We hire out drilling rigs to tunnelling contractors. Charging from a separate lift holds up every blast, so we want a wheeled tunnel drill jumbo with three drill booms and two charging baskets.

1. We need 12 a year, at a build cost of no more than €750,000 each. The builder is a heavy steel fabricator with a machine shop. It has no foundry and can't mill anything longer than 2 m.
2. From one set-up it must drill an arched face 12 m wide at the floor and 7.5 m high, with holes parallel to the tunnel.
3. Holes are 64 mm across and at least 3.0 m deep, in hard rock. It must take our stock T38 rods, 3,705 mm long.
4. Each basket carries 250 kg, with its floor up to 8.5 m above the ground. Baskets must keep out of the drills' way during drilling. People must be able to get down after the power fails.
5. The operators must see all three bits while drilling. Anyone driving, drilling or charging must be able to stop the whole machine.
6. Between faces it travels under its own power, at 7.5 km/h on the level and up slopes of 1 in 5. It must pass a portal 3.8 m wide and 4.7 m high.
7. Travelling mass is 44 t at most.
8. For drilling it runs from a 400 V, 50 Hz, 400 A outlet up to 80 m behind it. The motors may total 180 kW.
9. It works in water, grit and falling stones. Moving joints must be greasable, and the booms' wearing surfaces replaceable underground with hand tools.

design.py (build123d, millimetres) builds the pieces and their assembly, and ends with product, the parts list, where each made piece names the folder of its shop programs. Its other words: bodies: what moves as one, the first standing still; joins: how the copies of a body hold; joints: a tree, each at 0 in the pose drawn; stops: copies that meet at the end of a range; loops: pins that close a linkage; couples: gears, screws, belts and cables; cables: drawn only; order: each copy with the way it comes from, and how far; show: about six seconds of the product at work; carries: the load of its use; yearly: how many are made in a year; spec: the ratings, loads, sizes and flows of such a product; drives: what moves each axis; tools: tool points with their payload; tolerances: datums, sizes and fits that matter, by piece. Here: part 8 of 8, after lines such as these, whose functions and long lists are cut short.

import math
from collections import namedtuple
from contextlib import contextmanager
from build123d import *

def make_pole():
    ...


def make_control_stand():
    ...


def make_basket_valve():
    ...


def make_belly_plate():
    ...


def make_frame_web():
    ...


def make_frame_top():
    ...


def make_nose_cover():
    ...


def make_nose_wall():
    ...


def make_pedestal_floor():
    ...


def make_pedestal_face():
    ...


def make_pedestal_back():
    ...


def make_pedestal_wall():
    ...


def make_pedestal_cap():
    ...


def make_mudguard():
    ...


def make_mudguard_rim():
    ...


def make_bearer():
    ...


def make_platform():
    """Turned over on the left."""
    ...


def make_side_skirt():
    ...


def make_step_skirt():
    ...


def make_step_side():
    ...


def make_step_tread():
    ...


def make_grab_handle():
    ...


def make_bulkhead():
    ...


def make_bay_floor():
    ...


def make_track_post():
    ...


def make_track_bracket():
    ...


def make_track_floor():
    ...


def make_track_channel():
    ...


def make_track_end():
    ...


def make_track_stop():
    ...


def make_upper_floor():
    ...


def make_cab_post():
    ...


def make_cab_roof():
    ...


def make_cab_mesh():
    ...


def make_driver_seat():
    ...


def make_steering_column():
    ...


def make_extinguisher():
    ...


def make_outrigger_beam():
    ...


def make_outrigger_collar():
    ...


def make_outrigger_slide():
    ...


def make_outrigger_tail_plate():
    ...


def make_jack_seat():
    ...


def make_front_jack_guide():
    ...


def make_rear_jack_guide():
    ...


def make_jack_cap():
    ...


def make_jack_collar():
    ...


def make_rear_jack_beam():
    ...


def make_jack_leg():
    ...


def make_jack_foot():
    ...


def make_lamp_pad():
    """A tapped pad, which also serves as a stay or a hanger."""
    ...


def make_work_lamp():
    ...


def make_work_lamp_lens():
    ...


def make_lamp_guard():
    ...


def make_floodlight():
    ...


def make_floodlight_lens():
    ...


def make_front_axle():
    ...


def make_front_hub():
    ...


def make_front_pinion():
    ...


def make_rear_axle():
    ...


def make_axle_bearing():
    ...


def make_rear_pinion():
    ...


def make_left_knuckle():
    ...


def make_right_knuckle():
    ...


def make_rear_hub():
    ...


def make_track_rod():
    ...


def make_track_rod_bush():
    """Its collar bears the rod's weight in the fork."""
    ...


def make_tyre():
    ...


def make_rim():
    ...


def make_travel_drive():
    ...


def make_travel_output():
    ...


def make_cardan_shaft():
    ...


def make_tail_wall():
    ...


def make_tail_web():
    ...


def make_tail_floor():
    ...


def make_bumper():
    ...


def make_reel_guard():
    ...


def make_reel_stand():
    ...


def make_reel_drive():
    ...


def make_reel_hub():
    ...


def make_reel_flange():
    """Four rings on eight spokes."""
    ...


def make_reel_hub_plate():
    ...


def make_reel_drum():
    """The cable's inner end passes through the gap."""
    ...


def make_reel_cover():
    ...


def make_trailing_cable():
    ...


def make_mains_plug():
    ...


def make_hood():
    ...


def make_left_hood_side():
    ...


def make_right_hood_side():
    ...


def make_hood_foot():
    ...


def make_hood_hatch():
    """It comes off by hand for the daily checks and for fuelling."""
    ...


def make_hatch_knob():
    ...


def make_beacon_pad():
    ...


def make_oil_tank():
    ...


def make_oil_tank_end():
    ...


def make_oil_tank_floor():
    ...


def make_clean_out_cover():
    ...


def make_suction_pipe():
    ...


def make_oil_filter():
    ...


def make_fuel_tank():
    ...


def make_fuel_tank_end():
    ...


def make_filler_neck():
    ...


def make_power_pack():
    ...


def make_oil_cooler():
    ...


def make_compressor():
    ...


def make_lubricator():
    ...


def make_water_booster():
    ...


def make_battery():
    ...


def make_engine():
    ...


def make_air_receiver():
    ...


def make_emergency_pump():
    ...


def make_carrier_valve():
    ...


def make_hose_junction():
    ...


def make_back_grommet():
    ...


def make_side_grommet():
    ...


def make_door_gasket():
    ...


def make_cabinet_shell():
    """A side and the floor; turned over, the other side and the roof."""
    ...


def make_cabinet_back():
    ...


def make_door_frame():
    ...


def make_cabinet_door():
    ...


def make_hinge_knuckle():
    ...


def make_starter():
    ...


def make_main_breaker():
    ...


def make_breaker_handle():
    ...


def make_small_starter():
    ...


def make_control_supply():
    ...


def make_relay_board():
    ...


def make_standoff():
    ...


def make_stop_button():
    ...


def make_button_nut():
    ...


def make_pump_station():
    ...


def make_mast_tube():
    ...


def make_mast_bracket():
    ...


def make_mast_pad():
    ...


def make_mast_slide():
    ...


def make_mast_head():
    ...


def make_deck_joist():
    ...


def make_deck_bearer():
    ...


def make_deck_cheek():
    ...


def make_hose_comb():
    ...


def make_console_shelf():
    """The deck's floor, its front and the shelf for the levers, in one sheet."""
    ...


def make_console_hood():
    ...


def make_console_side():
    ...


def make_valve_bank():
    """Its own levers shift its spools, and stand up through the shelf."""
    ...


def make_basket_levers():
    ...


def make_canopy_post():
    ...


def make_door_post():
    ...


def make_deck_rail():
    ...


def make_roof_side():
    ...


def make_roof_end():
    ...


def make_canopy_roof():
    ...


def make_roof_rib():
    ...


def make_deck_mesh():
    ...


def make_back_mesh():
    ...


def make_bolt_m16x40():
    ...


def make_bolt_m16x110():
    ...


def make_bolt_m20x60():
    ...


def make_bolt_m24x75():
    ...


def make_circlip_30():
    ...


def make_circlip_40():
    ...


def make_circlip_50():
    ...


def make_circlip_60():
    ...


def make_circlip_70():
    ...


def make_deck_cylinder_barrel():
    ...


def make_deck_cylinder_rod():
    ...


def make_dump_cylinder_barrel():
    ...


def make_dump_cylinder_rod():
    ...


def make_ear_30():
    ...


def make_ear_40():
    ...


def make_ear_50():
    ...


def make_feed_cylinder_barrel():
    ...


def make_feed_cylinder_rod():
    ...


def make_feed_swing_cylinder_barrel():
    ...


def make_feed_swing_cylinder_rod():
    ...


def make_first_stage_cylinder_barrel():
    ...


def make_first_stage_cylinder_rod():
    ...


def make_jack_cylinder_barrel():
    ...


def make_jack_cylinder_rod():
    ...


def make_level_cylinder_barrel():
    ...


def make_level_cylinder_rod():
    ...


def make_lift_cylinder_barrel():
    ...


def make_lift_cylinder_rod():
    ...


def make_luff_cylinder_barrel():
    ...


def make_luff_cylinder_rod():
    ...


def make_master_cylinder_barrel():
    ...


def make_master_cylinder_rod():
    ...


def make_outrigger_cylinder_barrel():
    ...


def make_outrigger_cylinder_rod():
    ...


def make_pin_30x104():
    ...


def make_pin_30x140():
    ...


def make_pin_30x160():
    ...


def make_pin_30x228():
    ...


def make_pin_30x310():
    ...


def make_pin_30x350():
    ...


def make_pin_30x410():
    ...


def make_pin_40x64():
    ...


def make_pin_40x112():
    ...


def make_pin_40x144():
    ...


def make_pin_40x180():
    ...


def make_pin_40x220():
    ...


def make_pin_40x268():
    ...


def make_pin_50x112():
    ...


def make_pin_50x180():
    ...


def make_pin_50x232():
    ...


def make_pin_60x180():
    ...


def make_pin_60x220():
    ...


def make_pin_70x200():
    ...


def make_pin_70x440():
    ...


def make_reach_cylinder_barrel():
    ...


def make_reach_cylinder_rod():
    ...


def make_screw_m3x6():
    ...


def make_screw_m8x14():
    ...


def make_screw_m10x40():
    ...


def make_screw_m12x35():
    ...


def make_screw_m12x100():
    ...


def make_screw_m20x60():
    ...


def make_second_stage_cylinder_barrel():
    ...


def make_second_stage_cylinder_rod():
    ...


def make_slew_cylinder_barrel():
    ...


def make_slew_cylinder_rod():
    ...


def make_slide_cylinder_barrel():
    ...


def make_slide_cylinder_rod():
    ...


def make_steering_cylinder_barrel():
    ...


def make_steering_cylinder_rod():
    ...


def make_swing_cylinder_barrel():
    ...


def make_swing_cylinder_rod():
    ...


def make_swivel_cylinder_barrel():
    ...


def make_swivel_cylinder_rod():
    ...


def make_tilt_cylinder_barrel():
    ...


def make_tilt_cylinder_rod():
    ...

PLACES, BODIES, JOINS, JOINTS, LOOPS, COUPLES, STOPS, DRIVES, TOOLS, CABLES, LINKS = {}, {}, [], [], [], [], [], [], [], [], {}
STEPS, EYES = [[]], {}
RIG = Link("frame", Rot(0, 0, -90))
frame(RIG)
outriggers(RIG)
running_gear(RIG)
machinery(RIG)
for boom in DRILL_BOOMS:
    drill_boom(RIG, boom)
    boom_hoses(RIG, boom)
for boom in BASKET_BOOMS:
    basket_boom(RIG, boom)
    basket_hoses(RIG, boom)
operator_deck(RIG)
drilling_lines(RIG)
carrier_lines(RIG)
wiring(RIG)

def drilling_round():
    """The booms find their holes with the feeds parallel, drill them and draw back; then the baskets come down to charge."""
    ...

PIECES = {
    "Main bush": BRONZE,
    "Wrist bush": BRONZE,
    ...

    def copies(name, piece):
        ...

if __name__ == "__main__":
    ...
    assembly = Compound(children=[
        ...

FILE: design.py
        *copies("Pole", make_pole()),  # Pole
        *copies("Control stand", make_control_stand()),  # Control stand
        *copies("Basket valve", make_basket_valve()),  # Basket valve
        *copies("Belly plate", make_belly_plate()),  # Belly plate
        *copies("Frame web", make_frame_web()),  # Frame web
        *copies("Frame top", make_frame_top()),  # Frame top
        *copies("Nose cover", make_nose_cover()),  # Nose cover
        *copies("Nose wall", make_nose_wall()),  # Nose wall
        *copies("Pedestal floor", make_pedestal_floor()),  # Pedestal floor
        *copies("Pedestal face", make_pedestal_face()),  # Pedestal face
        *copies("Pedestal back", make_pedestal_back()),  # Pedestal back
        *copies("Pedestal wall", make_pedestal_wall()),  # Pedestal wall
        *copies("Pedestal cap", make_pedestal_cap()),  # Pedestal cap
        *copies("Mudguard", make_mudguard()),  # Mudguard
        *copies("Mudguard rim", make_mudguard_rim()),  # Mudguard rim
        *copies("Bearer", make_bearer()),  # Bearer
        *copies("Platform", make_platform()),  # Platform
        *copies("Side skirt", make_side_skirt()),  # Side skirt
        *copies("Step skirt", make_step_skirt()),  # Step skirt
        *copies("Step side", make_step_side()),  # Step side
        *copies("Step tread", make_step_tread()),  # Step tread
        *copies("Grab handle", make_grab_handle()),  # Grab handle
        *copies("Bulkhead", make_bulkhead()),  # Bulkhead
        *copies("Bay floor", make_bay_floor()),  # Bay floor
        *copies("Track post", make_track_post()),  # Track post
        *copies("Track bracket", make_track_bracket()),  # Track bracket
        *copies("Track floor", make_track_floor()),  # Track floor
        *copies("Track channel", make_track_channel()),  # Track channel
        *copies("Track end", make_track_end()),  # Track end
        *copies("Track stop", make_track_stop()),  # Track stop
        *copies("Upper floor", make_upper_floor()),  # Upper floor
        *copies("Cab post", make_cab_post()),  # Cab post
        *copies("Cab roof", make_cab_roof()),  # Cab roof
        *copies("Cab mesh", make_cab_mesh()),  # Cab mesh
        *copies("Driver seat", make_driver_seat()),  # Driver seat
        *copies("Steering column", make_steering_column()),  # Steering column
        *copies("Extinguisher", make_extinguisher()),  # Extinguisher
        *copies("Outrigger beam", make_outrigger_beam()),  # Outrigger beam
        *copies("Outrigger collar", make_outrigger_collar()),  # Outrigger collar
        *copies("Outrigger slide", make_outrigger_slide()),  # Outrigger slide
        *copies("Outrigger tail plate", make_outrigger_tail_plate()),  # Outrigger tail plate
        *copies("Jack seat", make_jack_seat()),  # Jack seat
        *copies("Front jack guide", make_front_jack_guide()),  # Front jack guide
        *copies("Rear jack guide", make_rear_jack_guide()),  # Rear jack guide
        *copies("Jack cap", make_jack_cap()),  # Jack cap
        *copies("Jack collar", make_jack_collar()),  # Jack collar
        *copies("Rear jack beam", make_rear_jack_beam()),  # Rear jack beam
        *copies("Jack leg", make_jack_leg()),  # Jack leg
        *copies("Jack foot", make_jack_foot()),  # Jack foot
        *copies("Lamp pad", make_lamp_pad()),  # Lamp pad
        *copies("Work lamp", make_work_lamp()),  # Work lamp
        *copies("Work lamp lens", make_work_lamp_lens()),  # Work lamp lens
        *copies("Lamp guard", make_lamp_guard()),  # Lamp guard
        *copies("Floodlight", make_floodlight()),  # Floodlight
        *copies("Floodlight lens", make_floodlight_lens()),  # Floodlight lens
        *copies("Front axle", make_front_axle()),  # Front axle
        *copies("Front hub", make_front_hub()),  # Front hub
        *copies("Front pinion", make_front_pinion()),  # Front pinion
        *copies("Rear axle", make_rear_axle()),  # Rear axle
        *copies("Axle bearing", make_axle_bearing()),  # Axle bearing
        *copies("Rear pinion", make_rear_pinion()),  # Rear pinion
        *copies("Left knuckle", make_left_knuckle()),  # Left knuckle
        *copies("Right knuckle", make_right_knuckle()),  # Right knuckle
        *copies("Rear hub", make_rear_hub()),  # Rear hub
        *copies("Track rod", make_track_rod()),  # Track rod
        *copies("Track rod bush", make_track_rod_bush()),  # Track rod bush
        *copies("Tyre", make_tyre()),  # Tyre
        *copies("Rim", make_rim()),  # Rim
        *copies("Travel drive", make_travel_drive()),  # Travel drive
        *copies("Travel output", make_travel_output()),  # Travel output
        *copies("Cardan shaft", make_cardan_shaft()),  # Cardan shaft
        *copies("Tail wall", make_tail_wall()),  # Tail wall
        *copies("Tail web", make_tail_web()),  # Tail web
        *copies("Tail floor", make_tail_floor()),  # Tail floor
        *copies("Bumper", make_bumper()),  # Bumper
        *copies("Reel guard", make_reel_guard()),  # Reel guard
        *copies("Reel stand", make_reel_stand()),  # Reel stand
        *copies("Reel drive", make_reel_drive()),  # Reel drive
        *copies("Reel hub", make_reel_hub()),  # Reel hub
        *copies("Reel flange", make_reel_flange()),  # Reel flange
        *copies("Reel hub plate", make_reel_hub_plate()),  # Reel hub plate
        *copies("Reel drum", make_reel_drum()),  # Reel drum
        *copies("Reel cover", make_reel_cover()),  # Reel cover
        *copies("Trailing cable", make_trailing_cable()),  # Trailing cable
        *copies("Mains plug", make_mains_plug()),  # Mains plug
        *copies("Hood", make_hood()),  # Hood
        *copies("Left hood side", make_left_hood_side()),  # Left hood side
        *copies("Right hood side", make_right_hood_side()),  # Right hood side
        *copies("Hood foot", make_hood_foot()),  # Hood foot
        *copies("Hood hatch", make_hood_hatch()),  # Hood hatch
        *copies("Hatch knob", make_hatch_knob()),  # Hatch knob
        *copies("Beacon pad", make_beacon_pad()),  # Beacon pad
        *copies("Oil tank", make_oil_tank()),  # Oil tank
        *copies("Oil tank end", make_oil_tank_end()),  # Oil tank end
        *copies("Oil tank floor", make_oil_tank_floor()),  # Oil tank floor
        *copies("Clean out cover", make_clean_out_cover()),  # Clean out cover
        *copies("Suction pipe", make_suction_pipe()),  # Suction pipe
        *copies("Oil filter", make_oil_filter()),  # Oil filter
        *copies("Fuel tank", make_fuel_tank()),  # Fuel tank
        *copies("Fuel tank end", make_fuel_tank_end()),  # Fuel tank end
        *copies("Filler neck", make_filler_neck()),  # Filler neck
        *copies("Power pack", make_power_pack()),  # Power pack
        *copies("Oil cooler", make_oil_cooler()),  # Oil cooler
        *copies("Compressor", make_compressor()),  # Compressor
        *copies("Lubricator", make_lubricator()),  # Lubricator
        *copies("Water booster", make_water_booster()),  # Water booster
        *copies("Battery", make_battery()),  # Battery
        *copies("Engine", make_engine()),  # Engine
        *copies("Air receiver", make_air_receiver()),  # Air receiver
        *copies("Emergency pump", make_emergency_pump()),  # Emergency pump
        *copies("Carrier valve", make_carrier_valve()),  # Carrier valve
        *copies("Hose junction", make_hose_junction()),  # Hose junction
        *copies("Back grommet", make_back_grommet()),  # Back grommet
        *copies("Side grommet", make_side_grommet()),  # Side grommet
        *copies("Door gasket", make_door_gasket()),  # Door gasket
        *copies("Cabinet shell", make_cabinet_shell()),  # Cabinet shell
        *copies("Cabinet back", make_cabinet_back()),  # Cabinet back
        *copies("Door frame", make_door_frame()),  # Door frame
        *copies("Cabinet door", make_cabinet_door()),  # Cabinet door
        *copies("Hinge knuckle", make_hinge_knuckle()),  # Hinge knuckle
        *copies("Starter", make_starter()),  # Starter
        *copies("Main breaker", make_main_breaker()),  # Main breaker
        *copies("Breaker handle", make_breaker_handle()),  # Breaker handle
        *copies("Small starter", make_small_starter()),  # Small starter
        *copies("Control supply", make_control_supply()),  # Control supply
        *copies("Relay board", make_relay_board()),  # Relay board
        *copies("Standoff", make_standoff()),  # Standoff
        *copies("Stop button", make_stop_button()),  # Stop button
        *copies("Button nut", make_button_nut()),  # Button nut
        *copies("Pump station", make_pump_station()),  # Pump station
        *copies("Mast tube", make_mast_tube()),  # Mast tube
        *copies("Mast bracket", make_mast_bracket()),  # Mast bracket
        *copies("Mast pad", make_mast_pad()),  # Mast pad
        *copies("Mast slide", make_mast_slide()),  # Mast slide
        *copies("Mast head", make_mast_head()),  # Mast head
        *copies("Deck joist", make_deck_joist()),  # Deck joist
        *copies("Deck bearer", make_deck_bearer()),  # Deck bearer
        *copies("Deck cheek", make_deck_cheek()),  # Deck cheek
        *copies("Hose comb", make_hose_comb()),  # Hose comb
        *copies("Console shelf", make_console_shelf()),  # Console shelf
        *copies("Console hood", make_console_hood()),  # Console hood
        *copies("Console side", make_console_side()),  # Console side
        *copies("Valve bank", make_valve_bank()),  # Valve bank
        *copies("Basket levers", make_basket_levers()),  # Basket levers
        *copies("Canopy post", make_canopy_post()),  # Canopy post
        *copies("Door post", make_door_post()),  # Door post
        *copies("Deck rail", make_deck_rail()),  # Deck rail
        *copies("Roof side", make_roof_side()),  # Roof side
        *copies("Roof end", make_roof_end()),  # Roof end
        *copies("Canopy roof", make_canopy_roof()),  # Canopy roof
        *copies("Roof rib", make_roof_rib()),  # Roof rib
        *copies("Deck mesh", make_deck_mesh()),  # Deck mesh
        *copies("Back mesh", make_back_mesh()),  # Back mesh
        *copies("Bolt M16x40, thread lock", make_bolt_m16x40()),  # Bolt M16x40, thread lock
        *copies("Bolt M16x110, thread lock", make_bolt_m16x110()),  # Bolt M16x110, thread lock
        *copies("Bolt M20x60", make_bolt_m20x60()),  # Bolt M20x60
        *copies("Bolt M24x75", make_bolt_m24x75()),  # Bolt M24x75
        *copies("Circlip 30", make_circlip_30()),  # Circlip 30
        *copies("Circlip 40", make_circlip_40()),  # Circlip 40
        *copies("Circlip 50", make_circlip_50()),  # Circlip 50
        *copies("Circlip 60", make_circlip_60()),  # Circlip 60
        *copies("Circlip 70", make_circlip_70()),  # Circlip 70
        *copies("Deck cylinder barrel", make_deck_cylinder_barrel()),  # Deck cylinder barrel
        *copies("Deck cylinder rod", make_deck_cylinder_rod()),  # Deck cylinder rod
        *copies("Dump cylinder barrel", make_dump_cylinder_barrel()),  # Dump cylinder barrel
        *copies("Dump cylinder rod", make_dump_cylinder_rod()),  # Dump cylinder rod
        *copies("Ear 30", make_ear_30()),  # Ear 30
        *copies("Ear 40", make_ear_40()),  # Ear 40
        *copies("Ear 50", make_ear_50()),  # Ear 50
        *copies("Feed cylinder barrel", make_feed_cylinder_barrel()),  # Feed cylinder barrel
        *copies("Feed cylinder rod", make_feed_cylinder_rod()),  # Feed cylinder rod
        *copies("Feed swing cylinder barrel", make_feed_swing_cylinder_barrel()),  # Feed swing cylinder barrel
        *copies("Feed swing cylinder rod", make_feed_swing_cylinder_rod()),  # Feed swing cylinder rod
        *copies("First stage cylinder barrel", make_first_stage_cylinder_barrel()),  # First stage cylinder barrel
        *copies("First stage cylinder rod", make_first_stage_cylinder_rod()),  # First stage cylinder rod
        *copies("Jack cylinder barrel", make_jack_cylinder_barrel()),  # Jack cylinder barrel
        *copies("Jack cylinder rod", make_jack_cylinder_rod()),  # Jack cylinder rod
        *copies("Level cylinder barrel", make_level_cylinder_barrel()),  # Level cylinder barrel
        *copies("Level cylinder rod", make_level_cylinder_rod()),  # Level cylinder rod
        *copies("Lift cylinder barrel", make_lift_cylinder_barrel()),  # Lift cylinder barrel
        *copies("Lift cylinder rod", make_lift_cylinder_rod()),  # Lift cylinder rod
        *copies("Luff cylinder barrel", make_luff_cylinder_barrel()),  # Luff cylinder barrel
        *copies("Luff cylinder rod", make_luff_cylinder_rod()),  # Luff cylinder rod
        *copies("Master cylinder barrel", make_master_cylinder_barrel()),  # Master cylinder barrel
        *copies("Master cylinder rod", make_master_cylinder_rod()),  # Master cylinder rod
        *copies("Outrigger cylinder barrel", make_outrigger_cylinder_barrel()),  # Outrigger cylinder barrel
        *copies("Outrigger cylinder rod", make_outrigger_cylinder_rod()),  # Outrigger cylinder rod
        *copies("Pin 30x104", make_pin_30x104()),  # Pin 30x104
        *copies("Pin 30x140", make_pin_30x140()),  # Pin 30x140
        *copies("Pin 30x160", make_pin_30x160()),  # Pin 30x160
        *copies("Pin 30x228", make_pin_30x228()),  # Pin 30x228
        *copies("Pin 30x310", make_pin_30x310()),  # Pin 30x310
        *copies("Pin 30x350", make_pin_30x350()),  # Pin 30x350
        *copies("Pin 30x410", make_pin_30x410()),  # Pin 30x410
        *copies("Pin 40x64", make_pin_40x64()),  # Pin 40x64
        *copies("Pin 40x112", make_pin_40x112()),  # Pin 40x112
        *copies("Pin 40x144", make_pin_40x144()),  # Pin 40x144
        *copies("Pin 40x180", make_pin_40x180()),  # Pin 40x180
        *copies("Pin 40x220", make_pin_40x220()),  # Pin 40x220
        *copies("Pin 40x268", make_pin_40x268()),  # Pin 40x268
        *copies("Pin 50x112", make_pin_50x112()),  # Pin 50x112
        *copies("Pin 50x180", make_pin_50x180()),  # Pin 50x180
        *copies("Pin 50x232", make_pin_50x232()),  # Pin 50x232
        *copies("Pin 60x180", make_pin_60x180()),  # Pin 60x180
        *copies("Pin 60x220", make_pin_60x220()),  # Pin 60x220
        *copies("Pin 70x200", make_pin_70x200()),  # Pin 70x200
        *copies("Pin 70x440", make_pin_70x440()),  # Pin 70x440
        *copies("Reach cylinder barrel", make_reach_cylinder_barrel()),  # Reach cylinder barrel
        *copies("Reach cylinder rod", make_reach_cylinder_rod()),  # Reach cylinder rod
        *copies("Screw M3x6", make_screw_m3x6()),  # Screw M3x6
        *copies("Screw M8x14, thread lock", make_screw_m8x14()),  # Screw M8x14, thread lock
        *copies("Screw M10x40, thread lock", make_screw_m10x40()),  # Screw M10x40, thread lock
        *copies("Screw M12x35, thread lock", make_screw_m12x35()),  # Screw M12x35, thread lock
        *copies("Screw M12x100, thread lock", make_screw_m12x100()),  # Screw M12x100, thread lock
        *copies("Screw M20x60, thread lock", make_screw_m20x60()),  # Screw M20x60, thread lock
        *copies("Second stage cylinder barrel", make_second_stage_cylinder_barrel()),  # Second stage cylinder barrel
        *copies("Second stage cylinder rod", make_second_stage_cylinder_rod()),  # Second stage cylinder rod
        *copies("Slew cylinder barrel", make_slew_cylinder_barrel()),  # Slew cylinder barrel
        *copies("Slew cylinder rod", make_slew_cylinder_rod()),  # Slew cylinder rod
        *copies("Slide cylinder barrel", make_slide_cylinder_barrel()),  # Slide cylinder barrel
        *copies("Slide cylinder rod", make_slide_cylinder_rod()),  # Slide cylinder rod
        *copies("Steering cylinder barrel", make_steering_cylinder_barrel()),  # Steering cylinder barrel
        *copies("Steering cylinder rod", make_steering_cylinder_rod()),  # Steering cylinder rod
        *copies("Swing cylinder barrel", make_swing_cylinder_barrel()),  # Swing cylinder barrel
        *copies("Swing cylinder rod", make_swing_cylinder_rod()),  # Swing cylinder rod
        *copies("Swivel cylinder barrel", make_swivel_cylinder_barrel()),  # Swivel cylinder barrel
        *copies("Swivel cylinder rod", make_swivel_cylinder_rod()),  # Swivel cylinder rod
        *copies("Tilt cylinder barrel", make_tilt_cylinder_barrel()),  # Tilt cylinder barrel
        *copies("Tilt cylinder rod", make_tilt_cylinder_rod()),  # Tilt cylinder rod
    ])

product = {
    "name": "Three-boom tunnel drill jumbo",
    "yearly": 12,
    "pieces": {name: words if "bought" in words else {"folder": name.lower().replace(" ", "_"), **words} for name, words in PIECES.items()},
    "bodies": BODIES,
    "joins": JOINS,
    "joints": JOINTS,
    "loops": LOOPS,
    "couples": COUPLES,
    "stops": STOPS,
    "drives": DRIVES,
    "tools": TOOLS,
    # 400 V, 340 A: trailing cable, the reel's slip rings, and single cores of 150 mm2 (440 A) to the main breaker and on to the three starters;
    #   4 x 25 mm2 from each to its 55 kW power pack (100 A), and 16 mm cables from the small starter to compressor and booster (15 A each).
    # 100 V, 30 A: the control supply's transformer, 10 mm cables to the three floodlights, which light the face while the rig is plugged in.
    # 24 V: the battery, which the diesel's alternator or the control supply charges. A 16 mm cable to the diesel's starter, back through the frame;
    #   the fuse box feeds work lamps, beacons, the relay board and the driver's panel, whose switches work the carrier valve.
    # Stop: five buttons in series (those of the baskets on cores in the hose bundles) hold two relays in, whose contacts in series feed the starters' coils,
    #   the diesel's fuel solenoid and the carrier valve's dump valve. After a stop nothing runs until reset is pressed, and then each motor's own start button.
    # Earth: the trailing cable's earth core ends in a lug under a screw, on bare metal in each cabinet, which is welded to the frame; a strap goes on to the door.
    # Oil, 210 bar: tank, power pack, valve bank on the deck, hose junction, and in the wrapped bundles to every cylinder and motor of a boom;
    #   back through the cooler and the filters. Percussion and feed take 120 L/min from a pack's piston pump, rotation 47 from its gear pump.
    #   The carrier valve serves jacks, deck, reel and basket booms from the diesel or the middle power pack.
    #   The axes are worked by hand levers and have no encoders; holding valves lock them when the pumps stop.
    # Baskets, 24 V, 5 A each: fuse box, the ground station on a rear jack, and a cable in the yoke's supply to the boom valve, and on along the festoon to the basket's station.
    #   The seven spools work yoke, slew, luff, two stages, swivel and the level's trim. The ground station's key takes the valve over from the basket,
    #   and with it, even after a stop, a held button runs the emergency pump (24 V, 130 A, on its own battery cables), which feeds both supplies through check valves.
    #   Hose fittings, and the circuit that keeps a feed parallel while its boom moves, aren't drawn
    # Water: the tunnel's main, oil cooler, booster, valve banks, flushing heads, and out through shank, rod and bit.
    # Air: compressor, lubricator, valve banks, and each drill's gear case and shank guide, which it oils and keeps clean.
    "cables": CABLES,
    "order": STEPS[0],
    "show": drilling_round(),
    "tolerances": {"together": [["Gear case", "Gear cover"], ["Damper housing", "Gear case"]]},
    "carries": [{"on": [f"Basket grid-{k}"], "newtons": 2500} for k in (1, 2)],
    "spec": {"grams": 44_000_000, "volts": 400, "watts": 180_000, "use": "vehicle, wet"},
}
